**Kick-off: tabletop liquid filler with one nozzle**

Small makers of bath oils, essences and shampoo fill bottles by jug. They need a bench machine that doses one bottle at a time. We plan 300 a year.

**Filling**
- Doses from 5 to 500 mL, set in steps of 0.02 mL or finer, repeating within 1%.
- 500 mL of light oil (0.1 Pa s) in 15 s. Shampoo, up to 3 Pa s, may run slower.
- No drips between bottles.
- Bottles 100 to 250 mm tall and up to 120 mm across, with necks from 10 mm bore. Changing bottle size takes no tools.
- Liquid comes from an open drum, down to 0.5 m below the bench top.

**Use**
- Bench space 600 mm wide by 700 mm deep, hoses stowed.
- One person carries it: 12 kg at most.
- A 15 N knock on the nozzle must not shift its setting.
- The parts that move the liquid come out for washing without tools. Rinse water is up to 60 °C, and spills are daily.
- If the nozzle blocks, the line stays below 4 bar.

**Connections and safety**
- 230 V, through a standard IEC 60320 C14 lead.
- Start by hand, or by our present foot pedal, which has a two-pin GX12 plug.
- An emergency stop to IEC 60204-1 that removes motor power. Releasing it must not restart the machine.

**Money**
- Works cost of 1,200 euros, and no more than 3,000 euros for tooling.

We have our own machining, sheet-metal, welding and assembly shops. Our regular suppliers cover castings, plastic and rubber moulding, extrusions, gear cutting, grinding, springs, plating, anodising, powder coating, printing, laser work and electronics.

Please come back with a layout, the main sizes and an honest check against this list.

**Design reasoning**

## What the dose asks of the pump

500 mL in 15 s is 2 L/min. With a 200-step motor, a 0.02 mL step allows at most 4 mL a turn. The smaller the sweep, the faster the pump must run, and a stepper loses torque with speed. I aim at just over 3 mL a turn and 640 rpm.

| Way to move the liquid | At the brief's limits | Verdict |
|---|---|---|
| Piston | 500 mL in one stroke needs 80 mm bore × 100 mm stroke, plus changeover valves | Bulky, more to wash |
| Squeezed tube | The tube relaxes, so the dose drifts; many tubes swell in oil | Loses on 1% |
| Two meshing gears | Any dose is a count of steps; two moving parts to wash | Chosen |

The gears have module 2, ten teeth, 24.4 mm diameter and 11.95 mm width. They sweep 2π × 11.95 × (12.2² − 10.2² − 5.69²/12) = 3.16 mL a turn. One step is 3.16/200 = 0.016 mL. A 25° pressure angle and a profile shift of 0.1 put the undercut limit at 2 × 0.9/sin²25° ≈ 10 teeth.

At 3 bar the pressure torque is 0.3 MPa × 3160 mm³/2π = 0.15 N m. A NEMA 23 motor with 1.2 N m holding torque should keep about half at 640 rpm. That leaves the rest for seal, bushes and thick liquid.

## Keeping liquid away from the mains

| Pump position | Consequence |
|---|---|
| Inside the case | A leak lands among 230 V parts, and washing means opening the case |
| On the side opposite the nozzle | Pump and housing stand out 124 mm: 620 mm overall, over the 600 allowed |
| Outside the rear panel | 556 mm wide with the suction hose coiled; leaks fall outside. Chosen |

The motor stays inside. An aluminium bell housing bolts to the panel, and its one 38.1 mm bore centres both motor and pump. Two 7 mm holes in its waist admit the key for the coupling screws, and the opposite two drain any leak past the shaft seal.

## A pump that opens by hand

Four wing nuts release the cover, and the gears slide off their keyed shafts. Body and cover are 316. The gears are glass-filled PPS, which runs against steel without galling. The shafts are hardened 420, because seal and carbon bushes need a hard ground surface.

The gears have 0.05 mm end play in all. I would like 0.02 to 0.04 mm for less leakage, but a hot rinse makes the gears grow more than the steel, and I allow about 0.01 mm for that.

If the nozzle blocks, an 8 mm ball lifts off a 6 mm seat in the cover and returns liquid to the inlet. At 2.75 bar the spring must hold 0.275 × 28.3 = 7.8 N. The plug behind the spring turns out by hand: it has a fluted 28 mm head and an O-ring, where a hexagon on a bonded seal would need a spanner.

## Reaching every bottle

A free-standing column loses. A 15 N knock 0.28 m up on a base 200 mm wide needs 15 × 0.28/0.1 = 42 N of weight, or over 4 kg more to carry. The post therefore clamps to the side of the case.

- **Reach:** the clamp lever stands 57 mm out from the post axis. Add 60 mm for half the widest bottle, and 117 mm is the least. The arm reaches 158 mm, which leaves room for a hand.
- **Height:** the nozzle tip travels from 85 to 283 mm above the bench.
- **Clearance to the case:** the post stands 45 mm out. The arm's star knob reaches back 42 mm, so it passes the wall.
- **Grip:** 15 N at 158 mm is 2.4 N m. A 50 N pull on the 65 mm lever gives about 2 kN in its M8 thread. With friction of 0.15 on a 15 mm post, that holds about 4.5 N m.
- **No sudden drop:** O-rings in boss and arm drag on the post while the clamps are eased.

The nozzle tube is 6 mm outside and 5 mm inside. In a 10 mm neck it leaves 2 mm a side; an 8 mm tube would leave 1 mm. At 2 L/min of light oil its 88 mm lose 128 × 0.1 × 0.088 × 3.33e-5/(π × 0.005⁴) ≈ 0.19 bar. A half-inch sanitary clamp joins it to the hose and opens by a wing nut.

## A case that can be wiped and carried

A moulded case or a cast pump would spend the 3,000 euros on its first tool. Laser cutting, folding and machining need none.

Chassis and cover take about 0.52 m² of sheet. In 1.5 mm 304 that is 0.52 × 1.5 × 7.9 = 6.2 kg. Aluminium would save about 4 kg, but it marks more easily under daily wiping and would need a finish after welding. Sheet of 2 mm would add 2.1 kg. The cover keeps 1.5 mm steel, because it carries both the handle and the stand. The chassis has 1.5 mm too, which takes the machine past 12 kg. I save weight with an aluminium shelf, bell housing, boss and arm.

A 26 mm visor overhangs the controls. One unbroken clear film seals window and keys. Air slots are in the floor and in the side away from the nozzle. The side slots lead to 230 V parts, so a hood open only below covers them. It stands 26 mm out, which makes its mouth about as large as the slots together.

## Stopping the motor

The emergency stop's contact lies in the 24 V lead to the stepper driver, so it cuts motor power without software. The board senses that voltage; its program, not in the model yet, must wait for a new start, even with the pedal held down. The 24 V lead has a plug series of its own and fits no other header on the board.

## How the pieces are made

| Piece | Material | Process, and what it asks |
|---|---|---|
| Chassis, cover | 304, 1.5 mm | Laser, fold or roll; corner reliefs, weld nuts |
| Air hood | 304, 1.2 mm | Laser, fold, weld on its top |
| Shelf | 5052, 1.5 mm | Laser |
| Overlay, key film | PET | Laser; adhesive back |
| Window | Acrylic | Laser |
| Boss, arm | 6061 | Turn, cross-bore, anodise with fits masked |
| Post | 304 | Centreless grind, then mill the flat |
| Bell housing | 6061 | Turn; one bore for both registers |
| Pump body, cover | 316 | Mill; cavity, seats and dowels in one set-up |
| Gears | PPS-GF40 | Turn, hob, broach; sort in pairs by width |
| Shafts | 420 | Turn, mill, harden, grind |
| Hose tails, plug, ferrules | 316 | Turn, mill the plug's flutes, passivate |
| Relief spring | 304 | Coil |

Bought: motor, coupling, driver, 24 V supply, switches, C14 inlet with fuse and rocker, pedal socket, handle, feet, bushes, seals, sanitary clamp, foot valve, and wire-reinforced PVC hose rated 4 bar at 60 °C.

## Order of assembly

1. Weld nuts, bosses and earth studs to the chassis; fit the feet.
2. Build the pump, add bell housing, coupling and motor, and pass the motor through the rear panel.
3. Fit board, keypad, inlet and controls, then the shelf with supply and driver, then wire.
4. Weld the air hood to the cover and screw on handle and boss; lower it on and screw it down.
5. Fit post, arm, nozzle and hoses. Test earth and emergency stop, then calibrate.

## Check against the brief

Three changes are still open and must be made before release: a lighter chassis, an interlock on the pump cover and a yellow ground behind the emergency stop. The model that follows has none of them.

| Target | Verdict |
|---|---|
| 0.02 mL steps, 5 to 500 mL | Met: 0.016 mL; 500 mL is 158 turns |
| Repeat within 1% | To be tested |
| 500 mL in 15 s | To be tested: 2.02 L/min at 640 rpm leaves 1% for leakage and ramps |
| Shampoo | To be tested; at 3 Pa s the 1.3 m suction hose alone loses 0.4 bar at 0.3 L/min |
| No drips | To be tested; a short reverse turn must draw liquid back against a closed foot valve |
| Bottles | Met: tip 85 to 283 mm; 101 mm from nozzle to lever; 2 mm a side in the neck; no tools |
| Drum 0.5 m down | The 1.3 m hose spans the 0.66 m drop from the pump's inlet; drawing up from dry is to be tested, as the stiff foot valve adds 0.1 bar to the 0.07 bar that lifts liquid 0.7 m to the pump; if dry gears can't, they must be wetted first or their 0.1 mm tip gap narrowed |
| 600 × 700 mm | Met: 556 × 619 mm, suction hose coiled behind |
| 12 kg | Missed: chassis, cover and hood 6.3 + pump and drive 2.8 + stand and nozzle 1.5 + controls, supply and small parts 1.3 + hoses and wiring 0.5 = 12.4 kg. A chassis of 1.2 mm would save 0.24 × 0.3 × 7.9 = 0.57 kg and leave 0.2 kg for the interlock. To be worked out are the weld of the earth studs to the thinner floor, the rear panel's stiffness under pump and drive, and 0.3 mm shims behind control board and potentiometer, or the keys would stay pressed. The machine must then be weighed |
| 15 N knock | Boss holds by estimate; the screws that lock arm and nozzle are to be tested |
| Washing without tools | Met for gears and relief valve, by wing nuts and the fluted plug. Hose clips need a tool, so the buyer must say if hoses may be rinsed in place. Missed for safety: the pedal can start the open gears, so the pump cover must work an interlock switch in series with the emergency stop. To be worked out are a sealed switch that opens by force as the cover comes off, a contact for the supply's 100/24 = 4.2 A, and a dry way for its lead through the rear panel |
| 60 °C rinse, spills | To be tested, the PVC hose, the hooded side air slots and the unsealed mains inlet above all. Near 60 °C a PVC hose rated 6 bar keeps at most half of that, so the hose is one rated 4 bar at that heat |
| Below 4 bar | Opens at 2.75 bar; pressure at full bypass to be tested |
| Mains lead, pedal | Met: C14 inlet, two-pin GX12 socket, and a button to start by hand |
| Emergency stop | Circuit removes motor power; the yellow ground is missing, and staying stopped on release rests on the board's program. Then to be tested to the standard |
| Cost, tooling | Not costed; no piece needs a mould or casting pattern, but parts, work and the 25° gear hob must be priced before release |

These weak spots stay open:
- The end play costs flow with thin liquids; if the dose runs late, gears must be sorted closer.
- 420 shafts resist corrosion less well than 316 and need rinsing; if they still rust, the steel must change.
- The drum must stand below the nozzle, as little else stops a siphon. A drum on the bench could empty over the floor, so the foot valve opens only at 0.1 bar. That holds back 1 m of liquid, where 0.02 bar would hold back 0.2 m, but it makes suction harder. The buyer must say if drums will stand on the bench; if so, the line needs a shut-off valve.
- The hose must be tried in each oil, since PVC can swell, and replaced where it does.

design.py (build123d, millimetres) builds the pieces and their assembly, and ends with product, the parts list, where each made piece names the folder of its shop programs. Part 1 of 2:

FILE: design.py
"""Tabletop liquid filler: a stepper motor turns a gear pump on the rear panel, which feeds a nozzle on a post and arm."""

from math import acos, copysign, cos, degrees, pi, radians, sqrt, tan

from build123d import *


# Case; y is from the front panel, z from the bench
CASE_W, CASE_D, CASE_H = 250, 378, 240
FOOT_D, FOOT_H, FOOT_INSET = 32, 32, 24
FOOT_WEB = 8
SHEET, BEND_R, FLANGE, SEAM = 1.5, 1.5, 22, 0.5
COVER_R, LIP, VISOR, VISOR_DROP = 15, 2, 26, 45
SCREW_INSET, LOW_SCREW_Y, HIGH_SCREW_Z = 14, 50, 197
HANDLE_Y, HANDLE_PITCH, HANDLE_H = 229, 120, 43
SLOT_SIZE, SLOT_PITCH, SLOTS, SLOT_Y, SLOT_Z = (40, 4), 10, 10, 320, 190  # air vents
HOOD_W, HOOD_H, HOOD_OUT, HOOD_R, HOOD_T = 66, 110, 26, 8, 1.2
TOP_Z = FOOT_H + CASE_H

# Front panel
OVERLAY_AT, OVERLAY_SIZE, OVERLAY_R = (29, 209), (123, 70), 4
OVERLAY_T, MEMBRANE_T = 0.25, 0.15
WINDOW_AT, WINDOW_SIZE, WINDOW_LAP, WINDOW_T = (43, 225), (75, 18), 3, 1
KEY_Z, KEY_PITCH, KEY_D = 201, 20, 13
KEY_BASE, KEY_PLUNGER, KEY_CAP_Z, KEY_STROKE = 3.5, 7, 5.5, 0.3  # B3F-4050 tactile switch
CONTROL_X, CONTROL_Z, CONTROL_PITCH = -46, 82, 47
CONTROL_HOLE, BEZEL_D, BEZEL_H, BUTTON_STROKE = 22.3, 29, 10, 3  # IEC 60947-5-1, 22 mm
INLET_AT, INLET_BODY, INLET_PITCH, INLET_T = (-95, 92), (27, 47), 40, 3
ROCKER_Y, C14_Y = 13, -14
SOCKET_Z, LABEL_Z = 230, 138
DIAL_D, DIAL_T, DIAL_HOLE, TICKS, TICK_R, TICK_L, DIAL_SWEEP = 38, 1, 9.3, 11, 16, 3.5, 300
POT_LUG = (0, 10.5)  # keeps the potentiometer from turning
BOARD_AT, BOARD_SIZE, BOARD_T, STANDOFF = (29, 205), (134, 90), 1.6, 8
BOARD_HOLES = [(-55, 33), (56.5, 35.5), (-55, -23), (-6, -23), (34, -23)]

# Stand
BOSS_Y, BOSS_Z, BOSS_D, BOSS_L, BOSS_CHAMFER = 52, 144, 58, 57, 2.5
BOSS_HOLES = [(-14, -14), (-14, 14), (17, -10), (17, 10)]  # they fit one way only
PLATE_SIZE, PLATE_SHIFT, PLATE_T = (80, 100), 15, 3
SLIT, SLIT_END, LEVER_OFFSET, LEVER_STUD = 2, -20, 16, 32
POST_OUT, POST_BORE, POST_L, POST_TOP, POST_EDGE = 45, 15, 280, 397, 1
POST_FLAT = 6.5  # from the axis; the arm's screw bears on it, so that the arm swings only with the post
# O-rings, whose drag of about 8 N each carries post and arm while their clamps are eased
DRAG_BORE, DRAG_CORD, DRAG_GROOVE_D, DRAG_GROOVE_W = 14.5, 1.5, 17.4, 2
BOSS_RINGS, ARM_RINGS = (10, 16, 22), (-4.5, 4.5)  # along the post bore, from its middle
PLAY, EDGE = 0.04, 0.4  # off each shaft that fits; lead-in chamfers
ARM_Z, ARM_D, ARM_REACH, ARM_END, KNOB_D = 321.5, 24, 158, 18.5, 25
TUBE_D, TUBE_BORE, TUBE_L = 6, 5, 88
FERRULE_D, FERRULE_RIM, FERRULE_TAPER, FERRULE_BORE = 25, 3.6, 20, 9.4  # ASME BPE 1/2 in clamp ferrule
BEAD_D, BEAD_R, BEAD_H, GASKET_T = 20.3, 1.25, 0.8, 1.5  # the ASME BPE gasket's bead as one arc
SHANK_L, WELD_STUB, SQUEEZE = 26, 6, 0.3
CLAMP_D, CLAMP_H, CLAMP_TURN, CLAMP_HINGE, CLAMP_PIVOT = 36, 17, 23, (-20, 0), (23, 5.5)
CLAMP_LUG, KNUCKLE_D, KNUCKLE_H, FORK_W, BOLT_L = 7, 9, 15, 6.4, 28
HOSE_D, HOSE_BORE, CUFF_L, SPIRAL_PITCH, ARCH_HEIGHTS = 17, 12, 29, 6, (335, 860, 540)
STEM_D, BARB_D, BARB_PITCH, BARB_L, FERRULE_L = 12.5, 13.3, 7, 28, 38
BOTTLE_D, BOTTLE_H, NECK_D, NECK_H = 58, 220, 22, 18

# Pump and drive
PUMP_X, PUMP_Z = -36, 200
MODULE, TEETH, PRESSURE_ANGLE, SHIFT, BACKLASH = 2, 10, 25, 0.1, 0.08
CENTRES = MODULE * (TEETH + 2 * SHIFT)
GEAR_D = CENTRES + 2 * MODULE
CAVITY_D, CAVITY_L, END_GAP = GEAR_D + 0.2, 12, 0.05
GEAR_W = CAVITY_L - END_GAP
BUSH_BORE, BUSH_D, BUSH_L, SEAT_L, SHAFT_HOLE = 8, 12, 10, 10.5, 10
BUSH_TIGHT, BUSH_WIDE = 0.03, 0.04  # oversize outside and inside as bought; pressing closes the bore to 8.01
JOURNAL_D, SHORT_END, DRIVE_END, FLAT_L, FLAT_AT = BUSH_BORE - 0.03, 16, 49, 12, 3.5  # the shafts' ends are from the middle of the gear
GEAR_KEY, GEAR_KEY_L, KEYSEAT_AT, KEYWAY_AT = 2, 10, 2.8, 5  # DIN 6885 A; depths from the axis
PUMP_SIZE, PUMP_R, BODY_L, LID_L = (60, 60), 8, 34, 27
TIE_PITCH, TIE_L, TIE_IN, MOUNT_X, BODY_THREAD = 48, 45, 10, 16, 12
DOWELS, DOWEL_D, DOWEL_SLIP, DOWEL_L, DOWEL_HOLE = [(-26, 16.5), (26, 16.5)], 4, 4.02, 12, 8
CHANNEL_Y, CHANNEL_D, LOBE_D, PORT_Z, VENT_Y, VENT_L = 10, 8, 11, -21, 6.5, 1
FLUSHES, FLUSH_D = [(-4.4, -5.7), (4.4, -5.7)], 5  # they open each bearing seat and the seal's room to the inlet channel
PORT_D, PORT_PITCH, PORT_DRILL, PORT_THREAD, STUD_L = 13.157, 1.337, 11.8, 13, 12  # ISO 1179 G1/4
HEX_AF, HEX_H, WASHER_T = 19, 10, 1.5
PLUG_D, PLUG_RING = 28, 14  # the relief plug's head and the bore of its O-ring
SEAL_D, SEAL_L, PILOT_D, SPIGOT_L = 18, 6, 38.1, 3
CIRCLIP_D, CIRCLIP_W, CIRCLIP_EDGE = 19, 1.1, 2  # DIN 472 groove
SEAL_SEAT_L = CIRCLIP_EDGE + CIRCLIP_W + SEAL_L
GROOVE_D, GROOVE_W, GROOVE_H, CORD = 54, 2.7, 1.5, 2
VALVE_Z, VALVE_SEAT_Y, VALVE_SEAT_D, VALVE_ROOM_D = 17, 4, 6, 10
BALL_D, BALL_LIFT, SPRING_D, SPRING_WIRE, GUIDE_D, RELIEF_BAR = 8, 2.5, 7, 0.7, 5, 2.75
BALL_Y = VALVE_SEAT_Y - sqrt(BALL_D**2 - VALVE_SEAT_D**2) / 2
PLUG_END_Y = STUD_L - WASHER_T - PUMP_SIZE[1] / 2
SPRING_L = BALL_Y - sqrt(BALL_D**2 - (SPRING_D - 2 * SPRING_WIRE) ** 2) / 2 - PLUG_END_Y
GUIDE_L = BALL_Y - BALL_D / 2 - BALL_LIFT - PLUG_END_Y
BELL_D, BELL_L, BELL_FLANGE, BELL_WAIST, BELL_SCREW_R, KEYHOLE_D = 95, 50, 10, 48, 40, 7
MOTOR_W, MOTOR_L, MOTOR_PITCH, MOTOR_FLANGE = 57, 56, 47.14, 5  # NEMA 23
COUPLING_D, COUPLING_L, SET_SCREW_PITCH = 25, 30, 20
SUPPLY_SIZE, SUPPLY_HOLES = (97, 129, 30), [Pos(x, 13.5) for x in (-16.5, 16.5)]
DRIVER_SIZE, DRIVER_BASE, DRIVER_PITCH, DRIVER_FOOT = (75.5, 103, 34), 118, 112, 3
SHELF_AT, SHELF_SIZE, SHELF_PITCH, SHELF_T, SUPPLY_X, DRIVER_X = (-10, 200), (190, 156), (110, 144), 1.5, -45, 55

UP = (Align.CENTER, Align.CENTER, Align.MIN)
DOWN = (Align.CENTER, Align.CENTER, Align.MAX)
FLIP = Rot(180, 0, 0)


def grid(place, dx, dy, nx, ny):
    return [place * spot for spot in GridLocations(dx, dy, nx, ny).local_locations]


# Seats: each z axis points out of the face that the piece sits on
FRONT = Location(Plane.XZ)
FLOOR = Pos(Z=FOOT_H + SHEET)
DRY_SIDE = Pos(-CASE_W / 2, SLOT_Y, SLOT_Z) * Rot(0, -90, 0)  # away from pump, hoses and nozzle; x points up
OVERLAY, WINDOW, INLET = (FRONT * Pos(*at) for at in (OVERLAY_AT, WINDOW_AT, INLET_AT))
SOCKET, LABEL = (FRONT * Pos(INLET_AT[0], z) for z in (SOCKET_Z, LABEL_Z))
DIAL, STOP, SELECTOR, START = (FRONT * Pos(CONTROL_X + i * CONTROL_PITCH, CONTROL_Z) for i in range(4))
KEYS = grid(FRONT * Pos(WINDOW_AT[0], KEY_Z), KEY_PITCH, 0, 4, 1)
ROCKER = INLET * Pos(0, ROCKER_Y, INLET_T)
BOARD = FRONT * Pos(*BOARD_AT, -SHEET - STANDOFF - BOARD_T)
STANDOFFS = [FRONT * Pos(*BOARD_AT) * Pos(*at) for at in BOARD_HOLES]
INLET_SCREWS = grid(INLET, INLET_PITCH, 0, 2, 1)
FEET = grid(Pos(0, CASE_D / 2, FOOT_H) * FLIP, CASE_W - 2 * FOOT_INSET, CASE_D - 2 * FOOT_INSET, 2, 2)
COVER_SCREWS = [Pos(side * CASE_W / 2, y, z) * Rot(0, side * 90, 0) for side in (1, -1)
                for inset, z in ((LOW_SCREW_Y, FOOT_H + SCREW_INSET), (SCREW_INSET, HIGH_SCREW_Z)) for y in (inset, CASE_D - inset)]
HANDLE = Pos(0, HANDLE_Y, TOP_Z)
HANDLE_SCREWS = grid(HANDLE, 0, HANDLE_PITCH, 1, 2)
BOSS = Location(Plane.YZ) * Pos(BOSS_Y, BOSS_Z, CASE_W / 2)
PLATE_SCREWS = [BOSS * Pos(*at) for at in BOSS_HOLES]
LEVER = BOSS * Pos(LEVER_OFFSET, 0, BOSS_L)
POST = Pos(CASE_W / 2 + POST_OUT, BOSS_Y)
ARM = POST * Pos(Z=ARM_Z) * Rot(0, 90, 0)
BOSS_GROOVES = [Pos(0, y, POST_OUT) * Rot(90, 0, 0) for y in BOSS_RINGS]
ARM_GROOVES = [Pos(X=x) * Rot(0, 90, 0) for x in ARM_RINGS]
THUMB_SCREWS = [ARM * FLIP * Pos(Z=POST_FLAT), ARM * Pos(Z=ARM_REACH + (POST_BORE - PLAY) / 2)]
BOTTLE = POST * Pos(X=ARM_REACH)
CLAMP = BOTTLE * Pos(Z=ARM_Z + (ARM_D + CLAMP_H) / 2) * Rot(Z=CLAMP_TURN)
JAW_HINGE, BOLT_PIVOT = (CLAMP * Pos(*at) for at in (CLAMP_HINGE, CLAMP_PIVOT))
WING_NUT = CLAMP * Pos(CLAMP_PIVOT[0], -CLAMP_LUG) * Rot(90, 0, -30)
FERRULE, NOZZLE = CLAMP * Pos(Z=GASKET_T / 2), CLAMP * FLIP * Pos(Z=GASKET_T / 2)
PUMP = Location(Plane((PUMP_X, CASE_D + BELL_L + BODY_L, PUMP_Z), x_dir=(-1, 0, 0), z_dir=(0, 1, 0)))
DRIVE, IDLER = grid(PUMP, CENTRES, 0, 2, 1)
GEARS = [at * Pos(Z=-CAVITY_L / 2) * Rot(Z=turn) for at, turn in ((DRIVE, 90), (IDLER, 90 + 180 / TEETH))]
BELL = DRIVE * Pos(Z=-BODY_L - BELL_L)
BELL_SCREWS = [BELL * Rot(Z=90 * i) * Pos(X=BELL_SCREW_R) for i in range(4)]
SET_SCREWS = grid(BELL * Pos(Z=BELL_L / 2) * Rot(-90, 0, 0), 0, SET_SCREW_PITCH, 1, 2)
OUTLET, SUCTION, RELIEF = (PUMP * Pos(Z=z) * Rot(turn, 0, 0) * Pos(Z=PUMP_SIZE[1] / 2 + WASHER_T)
                           for z, turn in ((PORT_Z, -90), (PORT_Z, 90), (VALVE_Z, 90)))
SPRING = PUMP * Pos(0, PLUG_END_Y, VALVE_Z) * Rot(-90, 0, 0)
BALL = PUMP * Pos(0, BALL_Y, VALVE_Z)
CUFFS = [OUTLET * Pos(Z=HEX_H + 1), FERRULE * Pos(Z=FERRULE_L - BARB_L + 1)]
SHELF = FLOOR * Pos(*SHELF_AT, STANDOFF + SHELF_T)
SHELF_SCREWS, SUPPLY, DRIVER = grid(SHELF, *SHELF_PITCH, 2, 2), SHELF * Pos(X=SUPPLY_X), SHELF * Pos(X=DRIVER_X)
EARTHS = grid(FLOOR * Pos(-60, 90), 25, 0, 3, 1) + [BOSS * Pos(40, -40, -SHEET - PLATE_T) * FLIP]
SUPPLY_SCREWS, DRIVER_SCREWS = [SUPPLY * at for at in SUPPLY_HOLES], grid(DRIVER, 0, DRIVER_PITCH, 1, 2)
STUD_NUTS = [at * Pos(Z=1.6) for at in EARTHS]

# Suction hose, coiled behind the case until its foot valve is dropped into a drum below the nozzle
STRAINER_D, SUCTION_R, SUCTION_RUN, HALF_COILS, COIL_PITCH = 24, 70, 60, 5, HOSE_D + 1
SUCTION_TOP = (SUCTION * Pos(Z=HEX_H + 1)).position
STRAINER = Pos(PUMP_X - SUCTION_R + SUCTION_RUN + 1, SUCTION_TOP.Y + 2 * SUCTION_R, STRAINER_D / 2) * Rot(0, -90, 0)
SCREEN_L, THROAT_L, CHECK_L, CHECK_BORE, CHECK_BALL_D, CHECK_LIFT = 28, 6, 20, 9, 12, 4
CHECK_BALL_Z = sqrt(CHECK_BALL_D**2 - CHECK_BORE**2) / 2 - CHECK_L


def turned(*outline):
    """A solid of revolution about Z from (diameter, z) corners."""
    with BuildPart() as part:
        with BuildSketch(Plane.XZ):
            Polygon(*[(d / 2, z) for d, z in outline], align=None)
        revolve(axis=Axis.Z)
    return part.part


def ring(bore, d, length, z=0):
    return turned((bore, z), (d, z), (d, z + length), (bore, z + length))


def rod(d, length, edge, z=0):
    return turned((0, z), (d - 2 * edge, z), (d, z + edge), (d, z + length - edge), (d - 2 * edge, z + length), (0, z + length))


def corner_cone(flats):
    """The cone that breaks a hexagon's corners: small diameter, large diameter, height."""
    return 0.95 * flats, 1.2 * flats, 0.07 * flats


def hexagon(flats, height, bore=0):
    """A nut's body with chamfered corners."""
    with BuildPart() as part:
        with BuildSketch():
            RegularPolygon(flats / 2, 6, major_radius=False)
        extrude(amount=height)
        face, wide, drop = corner_cone(flats)
        add(turned((bore, 0), (face, 0), (wide, drop), (wide, height - drop), (face, height), (bore, height)), mode=Mode.INTERSECT)
    return part.part


def drill(places, d, depth):
    """Holes into the piece being built, down each place's z axis."""
    with Locations(*places):
        Cylinder(d / 2, depth, align=DOWN, mode=Mode.SUBTRACT)


# ---- Case

def air_vent(place):
    with BuildSketch(Plane(place)) as vent, GridLocations(SLOT_PITCH, 0, SLOTS, 1):
        SlotOverall(*SLOT_SIZE, rotation=90)
    return vent.sketch


def make_chassis():
    width, height, bend = CASE_W - 2 * SHEET - SEAM, CASE_H - SHEET - SEAM, BEND_R + SHEET
    with BuildPart() as part:
        with Locations((0, CASE_D / 2, FOOT_H)):
            Box(width, CASE_D, height, align=UP)
        fillet(part.edges(), bend)
        offset(amount=-SHEET, mode=Mode.SUBTRACT)
        with Locations((0, CASE_D / 2, FOOT_H + FLANGE)):
            Box(CASE_W, CASE_D - 2 * FLANGE, CASE_H, align=UP, mode=Mode.SUBTRACT)
        with BuildSketch(*[Plane.YZ.offset(x) for x in (-width / 2, width / 2 - bend)]):  # mitres and corner reliefs
            for y, turn in ((0, 45), (CASE_D, -45)):
                with Locations((y, FOOT_H)):
                    Rectangle(4 * FLANGE, SEAM, rotation=turn)
                    Rectangle(2 * (bend + SEAM), 2 * (bend + SEAM))
        extrude(amount=bend, mode=Mode.SUBTRACT)
        with BuildSketch(Plane.XZ):  # the flanges stop short of the cover's corners
            with Locations((-CASE_W / 2, TOP_Z), (CASE_W / 2, TOP_Z)):
                Rectangle(2 * COVER_R, 2 * COVER_R)
            with Locations((0, FOOT_H + height / 2)):
                RectangleRounded(width - 2 * bend, height - 2 * bend, 7, mode=Mode.SUBTRACT)
        extrude(amount=-CASE_D, mode=Mode.SUBTRACT)
        with BuildSketch(Plane.XZ):
            with Locations(WINDOW_AT):
                RectangleRounded(*[size + 2 * WINDOW_LAP + SEAM for size in WINDOW_SIZE], 2)
            with Locations(INLET_AT):
                RectangleRounded(*[size + 1 for size in INLET_BODY], 1)
        extrude(amount=-SHEET, mode=Mode.SUBTRACT)
        with BuildSketch(Plane(BELL)):  # the bell housing covers the motor's opening
            RectangleRounded(MOTOR_W + 2, MOTOR_W + 2, 2)
        extrude(amount=-SHEET, mode=Mode.SUBTRACT)
        extrude(air_vent(FLOOR * Pos(Y=SLOT_Y)), -SHEET, mode=Mode.SUBTRACT)
        drill([STOP, SELECTOR, START], CONTROL_HOLE, SHEET)
        drill([DIAL], DIAL_HOLE, SHEET)
        drill([DIAL * Pos(*POT_LUG)], 3, SHEET)
        drill([SOCKET], 12.3, SHEET)
        drill(KEYS, KEY_D + 1.5, SHEET)
        drill(INLET_SCREWS, 3.4, SHEET)
        drill(BELL_SCREWS, 5.5, SHEET)
        drill(FEET + COVER_SCREWS, 7.2, 2 * SHEET + SEAM)  # for the pilots of DIN 929 M5 weld nuts
    return part.part


def make_cover():
    with BuildPart() as part:
        with BuildSketch(Plane.XZ.offset(VISOR)), Locations((0, FOOT_H)):
            RectangleRounded(CASE_W, 2 * CASE_H, COVER_R)
            RectangleRounded(CASE_W - 2 * SHEET, 2 * (CASE_H - SHEET), COVER_R - SHEET, mode=Mode.SUBTRACT)
        extrude(amount=-(VISOR + CASE_D + LIP))
        with BuildSketch(Plane.YZ):  # the sides slope out to the visor
            Polygon((-LIP, FOOT_H), (CASE_D + LIP, FOOT_H), (CASE_D + LIP, TOP_Z), (-VISOR, TOP_Z), (-VISOR, TOP_Z - VISOR_DROP), align=None)
            fillet(vertices().group_by(Axis.Y)[0], 1.5)
            fillet(vertices().group_by(Axis.Y)[-2], 300)
        extrude(amount=CASE_W, both=True, mode=Mode.INTERSECT)
        drill(COVER_SCREWS + HANDLE_SCREWS, 6.6, SHEET)
        drill(PLATE_SCREWS, 5.5, SHEET)
        extrude(air_vent(DRY_SIDE), -SHEET, mode=Mode.SUBTRACT)
    return part.part


def make_air_hood():  # keeps splashes out of the side air slots; open only below
    with BuildPart() as part:
        for wall, mode in ((0, Mode.ADD), (HOOD_T, Mode.SUBTRACT)):
            with BuildSketch(Plane.YZ.offset(-HOOD_H / 2)):
                RectangleRounded(HOOD_W - 2 * wall, 2 * (HOOD_OUT - wall), HOOD_R - wall)
            extrude(amount=HOOD_H - wall, mode=mode)
        split(bisect_by=Plane.XY)
    return part.part


def make_shelf():  # keeps supply and driver above whatever runs over the floor
    with BuildPart() as part:
        with BuildSketch():
            RectangleRounded(*SHELF_SIZE, 8)
        extrude(amount=SHELF_T)
        for places, d in ((SHELF_SCREWS + SUPPLY_SCREWS, 3.6), (DRIVER_SCREWS, 4.5)):
            with Locations(*[SHELF.inverse() * at for at in places]):
                Hole(d / 2)
    return part.part


def make_backing_plate():
    with BuildPart() as part:
        with BuildSketch():
            with Locations((PLATE_SHIFT, 0)):
                RectangleRounded(*PLATE_SIZE, 8)
            with Locations(*BOSS_HOLES):
                Circle(5.5 / 2, mode=Mode.SUBTRACT)
        extrude(amount=PLATE_T)
    return part.part


def make_overlay():
    with BuildPart() as part:
        with BuildSketch():
            RectangleRounded(*OVERLAY_SIZE, OVERLAY_R)
            with Locations(OVERLAY.inverse() * WINDOW):
                RectangleRounded(*WINDOW_SIZE, 1, mode=Mode.SUBTRACT)
            with Locations(*[OVERLAY.inverse() * key for key in KEYS]):  # the finger meets the membrane here
                Circle(KEY_D / 2 + 0.5, mode=Mode.SUBTRACT)
        extrude(amount=OVERLAY_T)
    return part.part

def make_key_membrane():  # one unbroken film between overlay and panel: it seals keys and window, and the keys are pressed through it
    with BuildPart() as part:
        with BuildSketch():
            RectangleRounded(*OVERLAY_SIZE, OVERLAY_R)
        extrude(amount=MEMBRANE_T)
    return part.part


def make_window():
    with BuildPart() as part:
        with BuildSketch():
            RectangleRounded(*[size + 2 * WINDOW_LAP for size in WINDOW_SIZE], 2)
        extrude(amount=WINDOW_T)
    return part.part


TICK_PLACES = PolarLocations(TICK_R, TICKS, 90 - DIAL_SWEEP / 2, DIAL_SWEEP, endpoint=True).local_locations


def make_dial():
    with BuildPart() as part:
        add(ring(DIAL_HOLE, DIAL_D, DIAL_T))
        with BuildSketch(Plane.XY.offset(DIAL_T)), Locations(*TICK_PLACES):
            Rectangle(TICK_L, 0.2)
        extrude(amount=-0.3, mode=Mode.SUBTRACT)
    return part.part


def make_control_board():
    with BuildPart() as part:
        with BuildSketch():
            RectangleRounded(*BOARD_SIZE, 3)
            with Locations(*BOARD_HOLES):
                Circle(3.5 / 2, mode=Mode.SUBTRACT)
            with Locations((WINDOW_AT[0] - BOARD_AT[0], KEY_Z - BOARD_AT[1])), GridLocations(KEY_PITCH, 9, 4, 2):  # for the keys' pegs
                Circle(0.9, mode=Mode.SUBTRACT)
        extrude(amount=BOARD_T)
    return part.part


# ---- Stand and nozzle

BOSS_THREAD, LEVER_THREAD = 13, 35  # depths from the two ends


def drag_grooves(places):
    with Locations(*places):
        Cylinder(DRAG_GROOVE_D / 2, DRAG_GROOVE_W, mode=Mode.SUBTRACT)

def make_boss():
    with BuildPart() as part:
        Cylinder(BOSS_D / 2, BOSS_L, align=UP)
        chamfer(part.edges().sort_by(Axis.Z)[-1], BOSS_CHAMFER)
        with Locations((0, 0, POST_OUT)):
            Cylinder(POST_BORE / 2, BOSS_D + 2, rotation=(90, 0, 0), mode=Mode.SUBTRACT)
        drag_grooves(BOSS_GROOVES)
        with Locations((SLIT_END + BOSS_D / 2, 0, POST_OUT)):  # the lever draws this slit shut on the post
            Box(BOSS_D, BOSS_D + 2, SLIT, mode=Mode.SUBTRACT)
        lever, screws = [(LEVER_OFFSET, 0, BOSS_L)], [Pos(*at) * FLIP for at in BOSS_HOLES]
        drill(lever, 9, BOSS_L - POST_OUT)
        drill(lever, 8, LEVER_THREAD)
        drill(lever, 6.8, LEVER_THREAD + 3)
        drill(screws, 5, BOSS_THREAD)
        drill(screws, 4.2, BOSS_THREAD + 3)
    return part.part


def make_post():
    with BuildPart() as part:
        add(rod(POST_BORE - PLAY, POST_L, POST_EDGE))
        split(bisect_by=Plane.YZ.offset(-POST_FLAT))
    return part.part


def make_arm():
    with BuildPart() as part:
        add(rod(ARM_D, ARM_REACH + 2 * ARM_END, POST_EDGE, -ARM_END))
        with Locations((0, 0, 0), (0, 0, ARM_REACH)):
            Cylinder(POST_BORE / 2, ARM_D + 2, rotation=(0, 90, 0), mode=Mode.SUBTRACT)
        drag_grooves(ARM_GROOVES)
        drill([Pos(Z=-ARM_END) * FLIP, Pos(Z=ARM_REACH + ARM_END)], 5, ARM_END)
    return part.part


def barbs(tip):
    """Outline of a hose stem with three barbs, toward its tip."""
    roots = [tip - i * BARB_PITCH for i in (3, 2, 1)]
    return [corner for z in roots for corner in ((STEM_D, z), (BARB_D, z + 0.8), (BARB_D, z + 1.3))] + [(HOSE_BORE - 0.5, tip)]


def taper_height(d):
    """How far a ferrule's cone lies from its face at diameter d."""
    return FERRULE_RIM + (FERRULE_D - d) / 2 * tan(radians(FERRULE_TAPER))


def ferrule(outline, bore):
    with BuildPart() as part:
        add(turned((FERRULE_BORE, 0), (FERRULE_D, 0), *outline, *bore))
        with Locations((0, 0, BEAD_H - BEAD_R)):
            Torus(BEAD_D / 2, BEAD_R, mode=Mode.SUBTRACT)
    return part.part


HOSE_FERRULE = [(d, taper_height(d)) for d in (FERRULE_D, STEM_D)] + barbs(FERRULE_L)
NOZZLE_L, NOZZLE_MOUTH = SHANK_L + WELD_STUB, 20
NOZZLE_FERRULE = [(d, taper_height(d)) for d in (FERRULE_D, POST_BORE - PLAY)] + [
    (POST_BORE - PLAY, SHANK_L - 3), (TUBE_D, SHANK_L), (TUBE_D, NOZZLE_L)]


def make_hose_ferrule():
    return ferrule(HOSE_FERRULE, [(FERRULE_BORE, FERRULE_L)])


def make_nozzle_ferrule():  # its stub has the tube's section, for a butt weld with no crevice
    cone = (FERRULE_BORE - TUBE_BORE) / 2 * tan(radians(20))
    return ferrule(NOZZLE_FERRULE, [(TUBE_BORE, NOZZLE_L), (TUBE_BORE, NOZZLE_MOUTH + cone), (FERRULE_BORE, NOZZLE_MOUTH)])


def make_nozzle_tube():
    return ring(TUBE_BORE, TUBE_D, TUBE_L)


# ---- Pump; z = 0 is the joint between body and cover

SHAFTS = grid(Pos(), CENTRES, 0, 2, 1)
CHANNELS, VENTS = (grid(Pos(), 0, 2 * y, 1, 2) for y in (CHANNEL_Y, VENT_Y))
TIES, MOUNTS = grid(Pos(), TIE_PITCH, TIE_PITCH, 2, 2), grid(Pos(MOUNT_X, 0, -BODY_L) * FLIP, 0, TIE_PITCH, 1, 2)


def make_pump_body():
    with BuildPart() as part:
        with BuildSketch():
            RectangleRounded(*PUMP_SIZE, PUMP_R)
        extrude(amount=-BODY_L)
        with Locations(SHAFTS[0]):
            add(rod(PILOT_D - PLAY, 2 * SPIGOT_L, EDGE, -BODY_L - SPIGOT_L))
        drill(SHAFTS, CAVITY_D, CAVITY_L)
        drill(SHAFTS, BUSH_D, CAVITY_L + SEAT_L)
        drill(SHAFTS[:1], SHAFT_HOLE, BODY_L)
        with Locations(SHAFTS[0] * Pos(Z=-BODY_L - SPIGOT_L) * FLIP):
            CounterSinkHole(SEAL_D / 2, SEAL_D / 2 + EDGE, SEAL_SEAT_L, 90)
            add(ring(0, CIRCLIP_D, CIRCLIP_W, -CIRCLIP_EDGE - CIRCLIP_W), mode=Mode.SUBTRACT)
        drill(VENTS, CHANNEL_D, CAVITY_L + VENT_L)  # they let out the liquid that meshing teeth trap
        drill(CHANNELS, LOBE_D, CAVITY_L)
        drill(CHANNELS, CHANNEL_D, -PORT_Z)
        drill(FLUSHES, FLUSH_D, CAVITY_L + SEAT_L)
        ports = [Pos(Z=PORT_Z) * Rot(turn, 0, 0) * Pos(Z=PUMP_SIZE[1] / 2) for turn in (90, -90)]
        drill(ports, PORT_D, PORT_THREAD)
        drill(ports, PORT_DRILL, PUMP_SIZE[1] / 2 - CHANNEL_Y)
        drill(TIES + MOUNTS, 5, BODY_THREAD)
        drill(TIES + MOUNTS, 4.2, BODY_THREAD + 3)
        drill(DOWELS, DOWEL_D, DOWEL_HOLE)
    return part.part


def make_pump_cover():
    with BuildPart() as part:
        with BuildSketch():
            RectangleRounded(*PUMP_SIZE, PUMP_R)
        extrude(amount=LID_L)
        add(ring(GROOVE_D - 2 * GROOVE_W, GROOVE_D, GROOVE_H), mode=Mode.SUBTRACT)
        drill([at * FLIP for at in SHAFTS], BUSH_D, SEAT_L)
        drill([at * FLIP for at in CHANNELS], CHANNEL_D, VALVE_Z + CHANNEL_D / 2)
        drill([Pos(*at) * FLIP for at in FLUSHES], FLUSH_D, SEAT_L)
        drill([at * FLIP for at in TIES], 5.5, LID_L)
        drill([Pos(*at) * FLIP for at in DOWELS], DOWEL_SLIP, DOWEL_HOLE)
        half = PUMP_SIZE[1] / 2
        valve = [Pos(0, -half, VALVE_Z) * Rot(90, 0, 0)]  # the relief bore leads from the outlet channel back to the inlet channel
        drill(valve, PORT_D, PORT_THREAD)
        drill(valve, PORT_DRILL, half - CHANNEL_Y)
        drill(valve, VALVE_ROOM_D, half + VALVE_SEAT_Y)
        drill(valve, VALVE_SEAT_D, half + CHANNEL_Y)
    return part.part


def make_gear():
    """Slides off its keyed shaft for washing. Pressure angle and profile shift keep ten involute teeth free of undercut."""
    pitch, tip = MODULE * TEETH / 2, GEAR_D / 2
    base, root = pitch * cos(radians(PRESSURE_ANGLE)), tip - 2.25 * MODULE
    thickness = MODULE * (pi / 2 + 2 * SHIFT * tan(radians(PRESSURE_ANGLE))) - BACKLASH

    def involute(r):
        roll = acos(min(base / r, 1))
        return degrees(tan(roll) - roll)

    def flank(r, tooth, side):
        half = degrees(thickness / pitch / 2) + involute(pitch) - involute(r)
        return Vector(r, 0).rotate(Axis.Z, 360 * tooth / TEETH + side * half)

    radii = [base + (tip - base) * (i / 5) ** 2 for i in range(6)]
    with BuildPart() as part:
        with BuildSketch():
            with BuildLine():
                for tooth in range(TEETH):
                    for side in (-1, 1):
                        Line(flank(root, tooth, side), flank(base, tooth, side))
                        Spline([flank(r, tooth, side) for r in radii])
                    RadiusArc(flank(tip, tooth, -1), flank(tip, tooth, 1), -tip)
                    RadiusArc(flank(root, tooth, 1), flank(root, tooth + 1, -1), -root)
            make_face()
            Rectangle(KEYWAY_AT, GEAR_KEY, align=(Align.MIN, Align.CENTER), mode=Mode.SUBTRACT)
        extrude(amount=GEAR_W / 2, both=True)
        with Locations(Pos(), FLIP), Locations(Pos(Z=GEAR_W / 2)):
            CounterSinkHole(BUSH_BORE / 2, BUSH_BORE / 2 + EDGE, counter_sink_angle=90)
    return part.part


def shaft_end(z):
    """Outline of a shaft's end, with a lead-in for bush, gear and seal."""
    return [(JOURNAL_D - 1, z), (JOURNAL_D, z - copysign(1, z))]


def gear_shaft(back):
    with BuildPart() as part:
        add(turned((0, -back), *shaft_end(-back), *shaft_end(SHORT_END)[::-1], (0, SHORT_END)))
        with BuildSketch(Plane.YZ.offset(KEYSEAT_AT)):
            SlotOverall(GEAR_KEY_L, GEAR_KEY, rotation=90)
        extrude(amount=GEAR_KEY, mode=Mode.SUBTRACT)
    return part.part


def make_drive_shaft():
    with BuildPart() as part:
        add(gear_shaft(DRIVE_END))
        with Locations((FLAT_AT + 1, 0, -DRIVE_END)):
            Box(2, JOURNAL_D, FLAT_L, align=UP, mode=Mode.SUBTRACT)
    return part.part


def make_idler_shaft():
    return gear_shaft(SHORT_END)


def make_bell_housing():
    with BuildPart() as part:
        add(ring(PILOT_D, BELL_D, BELL_L))  # one bore centres the NEMA 23 pilot and the pump
        chamfer(part.edges().filter_by(GeomType.CIRCLE), EDGE)
        add(ring(BELL_WAIST, BELL_D, BELL_L - 2 * BELL_FLANGE, BELL_FLANGE), mode=Mode.SUBTRACT)
        drill(grid(FLIP, MOTOR_PITCH, MOTOR_PITCH, 2, 2) + [BELL.inverse() * at * FLIP for at in BELL_SCREWS], 5, BELL_FLANGE)
        drill([BELL.inverse() * PUMP * at * FLIP for at in MOUNTS], 5.5, BELL_FLANGE)
        with Locations(*[BELL.inverse() * at for at in SET_SCREWS]):  # the key goes in above; a leak drains out below
            Cylinder(KEYHOLE_D / 2, BELL_WAIST + 2, mode=Mode.SUBTRACT)
    return part.part


RELIEF_D, RELIEF_W = 11, 2  # thread relief
PORT_STUD = [(RELIEF_D, -STUD_L), (PORT_D, 1 - STUD_L), (PORT_D, -RELIEF_W), (RELIEF_D, -RELIEF_W), (RELIEF_D, 0)]


def make_hose_tail():
    with BuildPart() as part:
        add(hexagon(HEX_AF, HEX_H))
        add(turned((0, -STUD_L), *PORT_STUD, (STEM_D, HEX_H), *barbs(HEX_H + BARB_L), (0, HEX_H + BARB_L)))
        Hole(CHANNEL_D / 2)
    return part.part


PLUG_THREAD = -WASHER_T - RELIEF_W  # the plug's head meets the pump cover, so its thread starts lower


def make_relief_plug():  # fluted for the hand; its O-ring lies in a recess under the head
    with BuildPart() as part:
        add(rod(PLUG_D, HEX_H + WASHER_T, 1, -WASHER_T))
        with PolarLocations(PLUG_D / 2 + 2, 8):
            Cylinder(4, 4 * HEX_H, mode=Mode.SUBTRACT)
        add(ring(RELIEF_D, PLUG_RING + 2 * CORD, GROOVE_H, -WASHER_T), mode=Mode.SUBTRACT)
        add(turned((0, -STUD_L), *PORT_STUD[:2], (PORT_D, PLUG_THREAD), (RELIEF_D, PLUG_THREAD), (RELIEF_D, 0), (0, 0)))
        add(rod(GUIDE_D, GUIDE_L + 1, EDGE, -STUD_L - GUIDE_L))  # guides the spring and stops the ball
    return part.part


def make_relief_spring():
    return ring(SPRING_D - 2 * SPRING_WIRE, SPRING_D, SPRING_L)


# ---- Bought parts

def socket_screw(d, length, head, key):
    with BuildPart() as part:
        add(rod(d, length + 1, 0.12 * d, -length))
        add(turned((0, 0), (head, 0), (head, 0.9 * d), (head - 0.16 * d, d), (0, d)))
        with BuildSketch(Plane.XY.offset(d)):
            RegularPolygon(key / 2, 6, major_radius=False)
        extrude(amount=-0.55 * d, mode=Mode.SUBTRACT)
    return part.part


def pan_screw(d, length, head, height):
    with BuildPart() as part:
        Cylinder(head / 2, height, align=UP)
        fillet(part.edges().sort_by(Axis.Z)[-1], 0.6 * height)
        add(rod(d, length + 1, 0.12 * d, -length))
        with BuildSketch(Plane.XY.offset(height)):
            for turn in (0, 90):
                Rectangle(head / 2, d / 5, rotation=turn)
        extrude(amount=-0.55 * height, mode=Mode.SUBTRACT)
    return part.part


def hex_screw(d, length, flats, height):
    with BuildPart() as part:
        add(hexagon(flats, height))
        add(rod(d, length + 1, 0.12 * d, -length))
    return part.part


def make_cover_nut():
    with BuildPart() as part:
        with BuildSketch(Plane.XZ):
            Polygon((3, 1), (9.5, 6), (12.5, 11.5), (8.5, 13), (3, 6.5), align=None)
            mirror(about=Plane.YZ)
        extrude(amount=1, both=True)
        add(turned((5, 0), (10, 0), (8, 6.5), (5, 6.5)))
    return part.part


def lock_nut(d, flats):
    with BuildPart() as part:
        add(hexagon(flats, 0.8 * d, d))
        add(ring(d, 0.9 * flats, d + 1))
    return part.part


def keyed(blank, key, depth):
    """A countersunk or set screw: the blank with a hexagon socket in its top face."""
    with BuildPart() as part:
        add(blank)
        with BuildSketch():
            RegularPolygon(key / 2, 6, major_radius=False)
        extrude(amount=-depth, mode=Mode.SUBTRACT)
    return part.part


def make_weld_nut():
    with BuildPart() as part:
        with BuildSketch():
            RegularPolygon(5, 6, major_radius=False)
        extrude(amount=4)
        Hole(2.5)
        add(ring(5.5, 6.9, 0.7, -0.7))
    return part.part


def make_standoff():
    return turned((0, 0), (6.5, 0), (6.5, 0.8), (5, 0.8), (5, STANDOFF), (3, STANDOFF), (3, 3), (0, 3))


def make_weld_stud():
    return turned((0, 0), (5.5, 0), (5.5, 0.8), (4, 0.8), (4, 9.5), (3, 10), (0, 10))


def make_earth_lug():
    with BuildPart() as part:
        with BuildSketch(), Locations((4, 0)):
            SlotOverall(16, 8)
        extrude(amount=0.8)
        Hole(4.3 / 2)
    return part.part


def make_gear_key():
    with BuildPart() as part:
        with BuildSketch(Plane.YZ):
            SlotOverall(GEAR_KEY_L, GEAR_KEY, rotation=90)
        extrude(amount=GEAR_KEY)
    return part.part


def make_bush():
    with BuildPart() as part:
        add(ring(BUSH_BORE + BUSH_WIDE, BUSH_D + BUSH_TIGHT, BUSH_L))
        chamfer(part.edges().filter_by(GeomType.CIRCLE), EDGE)
    return part.part


def make_lip_seal():  # DIN 3760 oversize in the seat; one lip keeps liquid in, the other air out
    rim, lip = SEAL_D + 0.2, JOURNAL_D - SQUEEZE
    return turned((rim, 0), (rim, SEAL_L - 1), (SEAL_D - 0.5, SEAL_L), (15, SEAL_L), (15, 2), (11, 2), (10, 5),
                  (lip, 5), (lip, 4), (9, 2.5), (lip, 1), (lip, 0))


def make_circlip():
    with BuildPart() as part:
        with BuildSketch():
            Circle(CIRCLIP_D / 2)
            with Locations((0, 0.5)):
                Circle(7.8, mode=Mode.SUBTRACT)
            with PolarLocations(7.2, 2, 68, 44, endpoint=True):
                Circle(1.7)
                Circle(0.85, mode=Mode.SUBTRACT)
            Rectangle(3, CIRCLIP_D, align=(Align.CENTER, Align.MIN), mode=Mode.SUBTRACT)
        extrude(amount=1)
    return part.part


def make_warning_label():
    with BuildPart() as part:
        with BuildSketch():
            RegularPolygon(17, 3, rotation=90)
            fillet(vertices(), 1.5)
        extrude(amount=0.2)
    return part.part


def make_foot():
    with BuildPart() as part:
        add(ring(5.5, FOOT_D, FOOT_H))
        fillet(part.edges().group_by(Axis.Z)[-1].sort_by(SortBy.RADIUS)[-1], 2)
        drill([(0, 0, FOOT_H)], 14, FOOT_H - FOOT_WEB)
    return part.part


def make_handle():
    with BuildPart() as part:
        with BuildLine(Plane.YZ):
            half = HANDLE_PITCH / 2
            FilletPolyline((-half, 0), (-half, HANDLE_H), (half, HANDLE_H), (half, 0), radius=18)
        with BuildSketch(), Locations((0, -half)):
            SlotOverall(24, 18)
        sweep()
        drill(grid(FLIP, 0, HANDLE_PITCH, 1, 2), 6, 12)
    return part.part


def make_clamp_lever():
    with BuildPart() as part:
        add(turned((0, -LEVER_STUD), (8, -LEVER_STUD), (8, 0), (14, 0), (14, 5), (19, 27), (17, 30), (0, 30)))
        with BuildSketch(Plane.XZ), Locations((0, 22)):
            RectangleRounded(15, 14, 3)
        with BuildSketch(Plane.XZ.offset(66)), Locations((0, 39)):
            RectangleRounded(13, 9, 3)
        loft()
        drill([(0, 0, 34)], 12, 9)
    return part.part


def make_thumb_screw():
    with BuildPart() as part:
        add(turned((0, 0), (4, 0), (5, 0.5), (5, 20), (11, 20), (13, 26), (KNOB_D, 28), (KNOB_D, 33), (20, 35), (0, 35.5)))
        with BuildSketch(Plane.XY.offset(20)), PolarLocations(15, 7):
            Circle(4.5)
        extrude(amount=16, mode=Mode.SUBTRACT)
    return part.part


def clamp_jaw(side):
    """Half of the sanitary clamp: 1 is the rear jaw, whose fork carries the swing bolt, -1 the front jaw, whose fork takes it."""
    groove = [(d, GASKET_T / 2 + taper_height(d)) for d in (FERRULE_D - 6, FERRULE_D + 2)]
    tip = CLAMP_PIVOT[0] + (0 if side > 0 else CLAMP_LUG)
    with BuildPart() as part:
        add(rod(CLAMP_D, CLAMP_H, 2, -CLAMP_H / 2))
        with Locations(((CLAMP_HINGE[0] + tip) / 2, 0)):
            Box(tip - CLAMP_HINGE[0], 2 * CLAMP_LUG, KNUCKLE_H)
        split(bisect_by=Plane((0, side, 0), z_dir=(0, side, 0)))
        with Locations([CLAMP_HINGE, CLAMP_PIVOT] if side > 0 else [CLAMP_HINGE]):
            Cylinder(KNUCKLE_D / 2, KNUCKLE_H)
            Hole(2 if side > 0 else 2.05)
        with Locations(*[(*CLAMP_HINGE, z) for z in ([0] if side > 0 else [-6.2, 6.2])]):
            Cylinder(KNUCKLE_D / 2 + 0.3, FORK_W, mode=Mode.SUBTRACT)
        with Locations((CLAMP_PIVOT[0] + KNUCKLE_D / 2, 0)):
            Box(2 * KNUCKLE_D + 0.6, CLAMP_D, FORK_W, mode=Mode.SUBTRACT)
        Hole(groove[0][0] / 2)
        add(turned(*groove, *[(d, -z) for d, z in groove[::-1]]), mode=Mode.SUBTRACT)
    return part.part


def make_swing_bolt():
    with BuildPart() as part:
        add(rod(6, BOLT_L, 0.6))
        with Locations(Rot(90, 0, 0)):
            Cylinder(KNUCKLE_D / 2, FORK_W - 0.2)
            Hole(2.05)
    return part.part


def make_clamp_rivet():
    with BuildPart() as part:
        with Locations((0, 0, -1.35)):
            Sphere(3.75)
        split(bisect_by=Plane.XY)
        mirror(about=Plane.XY.offset(-KNUCKLE_H / 2))
        Cylinder(2, KNUCKLE_H, align=DOWN)
    return part.part


def make_wing_nut():  # the long barrel carries the wings past the nozzle's star knob
    with BuildPart() as part:
        with BuildSketch(Plane.YZ):
            Polygon((-5, 14), (5, 14), (12.5, 19), (12.5, 27), (-12.5, 27), (-12.5, 19), align=None)
            fillet(vertices(), 3)
        extrude(amount=2, both=True)
        add(turned((0, 0), (12, 0), (9, 26), (0, 26)))
        drill([FLIP], 6, 20)
    return part.part


def make_gasket():
    with BuildPart() as part:
        add(ring(FERRULE_BORE, BEAD_D + 3, GASKET_T + SQUEEZE, -(GASKET_T + SQUEEZE) / 2))
        with Locations(*[(0, 0, side * (GASKET_T / 2 + BEAD_H - BEAD_R)) for side in (1, -1)]):
            Torus(BEAD_D / 2, BEAD_R - 0.05)
    return part.part


def make_hose_clip():
    with BuildPart() as part:
        add(ring(HOSE_D, HOSE_D + 1.2, 7))
        with Locations((HOSE_D / 2 + 1.7, 0)):
            Box(3, 5, 7, align=UP)
    return part.part

def make_worm_clip():
    with BuildPart() as part:
        add(ring(HOSE_D, HOSE_D + 1.2, 9))
        with Locations(Pos(HOSE_D / 2 + 4, 0, 4.5) * Rot(90, 0, 0)):
            Box(7.6, 9, 12)
            add(hexagon(7, 11))
    return part.part


def make_suction_hose():
    drop = STRAINER_D / 2 + HALF_COILS * COIL_PITCH / 2 - SUCTION_TOP.Z
    with BuildPart() as part:
        with BuildLine():
            down = Line((0, 0, 0), (0, 0, drop + SUCTION_R))
            arc = TangentArc(down @ 1, (-SUCTION_R, 0, drop), tangent=down % 1)
            for i in range(HALF_COILS):
                arc = TangentArc(arc @ 1, arc @ 1 + (0, (-1) ** i * 2 * SUCTION_R, -COIL_PITCH / 2), tangent=arc % 1)
            Line(arc @ 1, arc @ 1 + (SUCTION_RUN, 0, 0))
        with BuildSketch():
            Circle(HOSE_D / 2)
            Circle(HOSE_BORE / 2, mode=Mode.SUBTRACT)
        sweep()
    return part.part


def make_strainer():
    seat, screen, end, room = -CHECK_L, -CHECK_L - THROAT_L, -CHECK_L - THROAT_L - SCREEN_L, STRAINER_D - 2
    with BuildPart() as part:
        add(turned((0, end), (STRAINER_D, end), (STRAINER_D, 0), (STEM_D, 0), *barbs(BARB_L), (CHECK_BORE, BARB_L), (CHECK_BORE, -2), (room, -2),
                   (room, seat), (CHECK_BORE, seat), (CHECK_BORE, screen), (room, screen), (room, end + 1), (0, end + 1)))
        with Locations((0, 0, CHECK_BALL_Z + CHECK_BALL_D / 2 + CHECK_LIFT)):  # stops the ball
            Box(room + 1, 2, 2, align=UP)
        with Locations((0, 0, seat)), PolarLocations(CHECK_BALL_D / 2 + 0.3, 4, 45):  # ribs guide it to its seat
            Box((room - CHECK_BALL_D) / 2, 1, CHECK_L - 2, align=(Align.MIN, Align.CENTER, Align.MIN))
        with Locations((0, 0, (screen + end) / 2)), PolarLocations(STRAINER_D / 2, 18):
            Box(4, 1, SCREEN_L - 4, mode=Mode.SUBTRACT)
    return part.part

def make_bottle():
    shoulder = BOTTLE_H - NECK_H
    with BuildPart() as part:
        for wall, mode in ((0, Mode.ADD), (0.8, Mode.SUBTRACT)):
            side, neck = BOTTLE_D / 2 - wall, NECK_D / 2 - 2 * wall
            with BuildSketch(Plane.XZ):
                with BuildLine():
                    FilletPolyline((0, wall), (side, wall), (side, shoulder - 22), radius=6 - wall)
                    TangentArc((side, shoulder - 22), (neck, shoulder - wall), tangent=(0, 1))
                    Polyline((neck, shoulder - wall), (neck, BOTTLE_H), (0, BOTTLE_H), (0, wall))
                make_face()
            revolve(axis=Axis.Z, mode=mode)
        for z in (3, 8, 12):
            add(ring(NECK_D - 1, NECK_D + 2, 1.5, shoulder + z))
    return part.part


# Terminals of the bought electrical parts
INLET_TABS = grid(Pos(0, C14_Y, -33) * FLIP, 9, 0, 3, 1)
SWITCH_TABS = grid(Pos(Z=-46) * FLIP, 10, 0, 2, 1)
POT_TABS = grid(Pos(0, -6, -22) * FLIP, 7, 0, 3, 1)
SOCKET_TABS = grid(Pos(Z=-14) * FLIP, 5, 0, 2, 1)
SUPPLY_TABS = grid(Pos(0, 8 - SUPPLY_SIZE[1] / 2, 20), 9.5, 0, 7, 1)
DRIVER_TABS = grid(Pos(8 - DRIVER_SIZE[0] / 2, 0, 22) * Rot(Z=90), 7.5, 0, 10, 1)
MOTOR_TABS = grid(Pos(0, 8 - MOTOR_W / 2, -MOTOR_L - 6) * FLIP, 4, 0, 4, 1)


def terminals(places):
    with Locations(*places):
        Box(1.5, 4, 9, align=DOWN)


def make_mains_inlet():
    with BuildPart() as part:
        with BuildSketch():
            Polygon((26, 0), (15, 29), (-15, 29), (-26, 0), (-15, -29), (15, -29), align=None)
            fillet(vertices(), 4)
        extrude(amount=INLET_T)
        Box(*INLET_BODY, 25, align=DOWN)
        with BuildSketch(Plane.XY.offset(INLET_T)):  # IEC 60320 C14
            with Locations((0, C14_Y)):
                Rectangle(24.4, 16.4)
            chamfer(vertices().group_by(Axis.Y)[-1], 4.5)
        extrude(amount=-17, mode=Mode.SUBTRACT)
        with Locations((0, C14_Y, INLET_T - 17)), Locations((-7, -2), (0, 2), (7, -2)):
            Box(2, 4, 15, align=UP)
        with Locations((0, ROCKER_Y, INLET_T)):
            Box(17, 13, 6, align=DOWN, mode=Mode.SUBTRACT)
        with BuildSketch(Plane.XY.offset(INLET_T)):  # fuse drawer
            RectangleRounded(24, 8, 1)
        extrude(amount=0.8)
        with Locations(*grid(Pos(Z=INLET_T), INLET_PITCH, 0, 2, 1)):
            CounterSinkHole(1.7, 3.36, counter_sink_angle=90)
        terminals(INLET_TABS)
    return part.part


def make_rocker():
    with BuildPart() as part:
        with BuildSketch(Plane.XZ):
            Polygon((-7, -2), (7, -2), (7.5, 1), (0, 2), (-7, 4), align=None)
        extrude(amount=6.45, both=True)
    return part.part


def make_switch():
    """Body of a 22 mm panel switch."""
    with BuildPart() as part:
        add(turned((0, -24), (22, -24), (22, 0), (BEZEL_D, 0), (BEZEL_D, BEZEL_H - 1), (BEZEL_D - 2, BEZEL_H), (23.1, BEZEL_H), (23.1, 1), (0, 1)))
        Box(15, 15, 38, align=DOWN)
        terminals(SWITCH_TABS)
    return part.part


def make_key_switch():
    with BuildPart() as part:
        Box(12, 12, KEY_BASE, align=UP)
        drill([(0, 0, KEY_BASE)], KEY_PLUNGER + 0.1, 1 + KEY_STROKE)
    return part.part


def make_key_cap():  # one with the plunger, on whose square stem it is snapped; the flange lies behind the panel, the crown against the membrane
    flange, crown = STANDOFF - 0.5, STANDOFF + SHEET
    with BuildPart() as part:
        add(turned((0, KEY_CAP_Z), (KEY_D + 3, KEY_CAP_Z), (KEY_D + 3, flange), (KEY_D, flange), (KEY_D, crown - 0.6), (4, crown), (0, crown)))
        with Locations((0, 0, KEY_BASE - 1)):
            Cylinder(KEY_PLUNGER / 2, 1.8, align=UP)
            Box(3.8, 3.8, 4.8, align=UP)
    return part.part


def make_stop_button():
    with BuildPart() as part:
        add(turned((0, 1 + BUTTON_STROKE), (23, 1 + BUTTON_STROKE), (23, 15), (40, 15), (40, 23), (0, 25)))
        fillet(part.edges().filter_by(GeomType.CIRCLE).sort_by(Axis.Z)[-1], 3)
    return part.part


def make_selector_knob():
    with BuildPart() as part:
        with BuildSketch(Plane.XY.offset(BEZEL_H + 1)):
            SlotOverall(26, 9, rotation=90)
        extrude(amount=12)
        fillet(part.edges().group_by(Axis.Z)[-1], 1.5)
        add(rod(23, BEZEL_H + 2, 0.5, 1))
    return part.part


def make_potentiometer():
    with BuildPart() as part:
        add(turned((0, -14), (24, -14), (24, -SHEET), (9, -SHEET), (9, 5), (6.1, 5), (6.1, -6), (0, -6)))
        with Locations((*POT_LUG, -SHEET)):
            Cylinder(1.2, 1.3, align=UP)
        terminals(POT_TABS)
    return part.part


def flat_shaft(d, start, end, flat_at, flat_l):
    with BuildPart() as part:
        add(ring(0, d, end - start, start))
        with Locations((0, flat_at + d / 2, end)):
            Box(d, d, flat_l, align=DOWN, mode=Mode.SUBTRACT)
    return part.part


def make_pot_shaft():
    return flat_shaft(6, -6, 15, 1.5, 8)


def make_speed_knob():
    with BuildPart() as part:
        add(turned((16, 1.5), (25, 1.5), (25, 4), (21, 6), (19, 17), (17, 18), (0, 18), (0, 6), (16, 6)))
        with Locations((0, 0, 6)), PolarLocations(10.8, 12, 15):
            Cylinder(1.8, 12, align=UP, mode=Mode.SUBTRACT)
        with Locations((-7, 0, 18)):  # pointer
            Box(6, 1, 1, mode=Mode.SUBTRACT)
        add(make_pot_shaft(), mode=Mode.SUBTRACT)
    return part.part


def make_pedal_socket():
    with BuildPart() as part:
        add(turned((0, -6), (15, -6), (15, -SHEET), (12, -SHEET), (12, 9), (10, 9), (10, 0), (0, 0)))
        with GridLocations(4, 0, 2, 1):
            Cylinder(0.6, 7, align=UP)
        terminals(SOCKET_TABS)
    return part.part


def make_power_supply():
    with BuildPart() as part:
        Box(*SUPPLY_SIZE, align=UP)
        with Locations((0, -SUPPLY_SIZE[1] / 2, 12)):
            Box(SUPPLY_SIZE[0] - 4, 32, SUPPLY_SIZE[2], align=UP, mode=Mode.SUBTRACT)
        terminals(SUPPLY_TABS)
        drill([at * FLIP for at in SUPPLY_HOLES], 3, 4)
    return part.part


def make_stepper_driver():
    with BuildPart() as part:
        Box(*DRIVER_SIZE, align=UP)
        Box(DRIVER_SIZE[0], DRIVER_BASE, DRIVER_FOOT, align=UP)
        with Locations((-DRIVER_SIZE[0] / 2, 0, 14)):
            Box(32, DRIVER_SIZE[1] - 16, DRIVER_SIZE[2], align=UP, mode=Mode.SUBTRACT)
        terminals(DRIVER_TABS)
        with BuildSketch(), GridLocations(0, DRIVER_BASE, 1, 2):
            SlotCenterToCenter(DRIVER_BASE - DRIVER_PITCH, 4.5, rotation=90)
        extrude(amount=DRIVER_FOOT, mode=Mode.SUBTRACT)
    return part.part


def make_motor():
    with BuildPart() as part:
        with BuildSketch():
            RectangleRounded(MOTOR_W, MOTOR_W, 4)
        extrude(amount=-MOTOR_L)
        with BuildSketch(Plane.XY.offset(-MOTOR_FLANGE)), GridLocations(MOTOR_W, MOTOR_W, 2, 2):
            RectangleRounded(21, 21, 5)
        extrude(amount=-MOTOR_L, mode=Mode.SUBTRACT)
        Cylinder((PILOT_D - PLAY) / 2, 1.6, align=UP)
        drill(grid(Pos(), MOTOR_PITCH, MOTOR_PITCH, 2, 2), 5.3, MOTOR_FLANGE)
        drill([(0, 0, 2)], BUSH_BORE + 0.1, 32)
        terminals(MOTOR_TABS)
    return part.part


def make_coupling():
    with BuildPart() as part:
        add(rod(COUPLING_D, COUPLING_L, 0.5, -COUPLING_L / 2))
        add(ring(COUPLING_D - 2, COUPLING_D, 8, -4), mode=Mode.SUBTRACT)
        Hole(BUSH_BORE / 2)
        drill(grid(Rot(-90, 0, 0) * Pos(Z=COUPLING_D / 2), 0, SET_SCREW_PITCH, 1, 2), 4, COUPLING_D / 2)
    return part.part
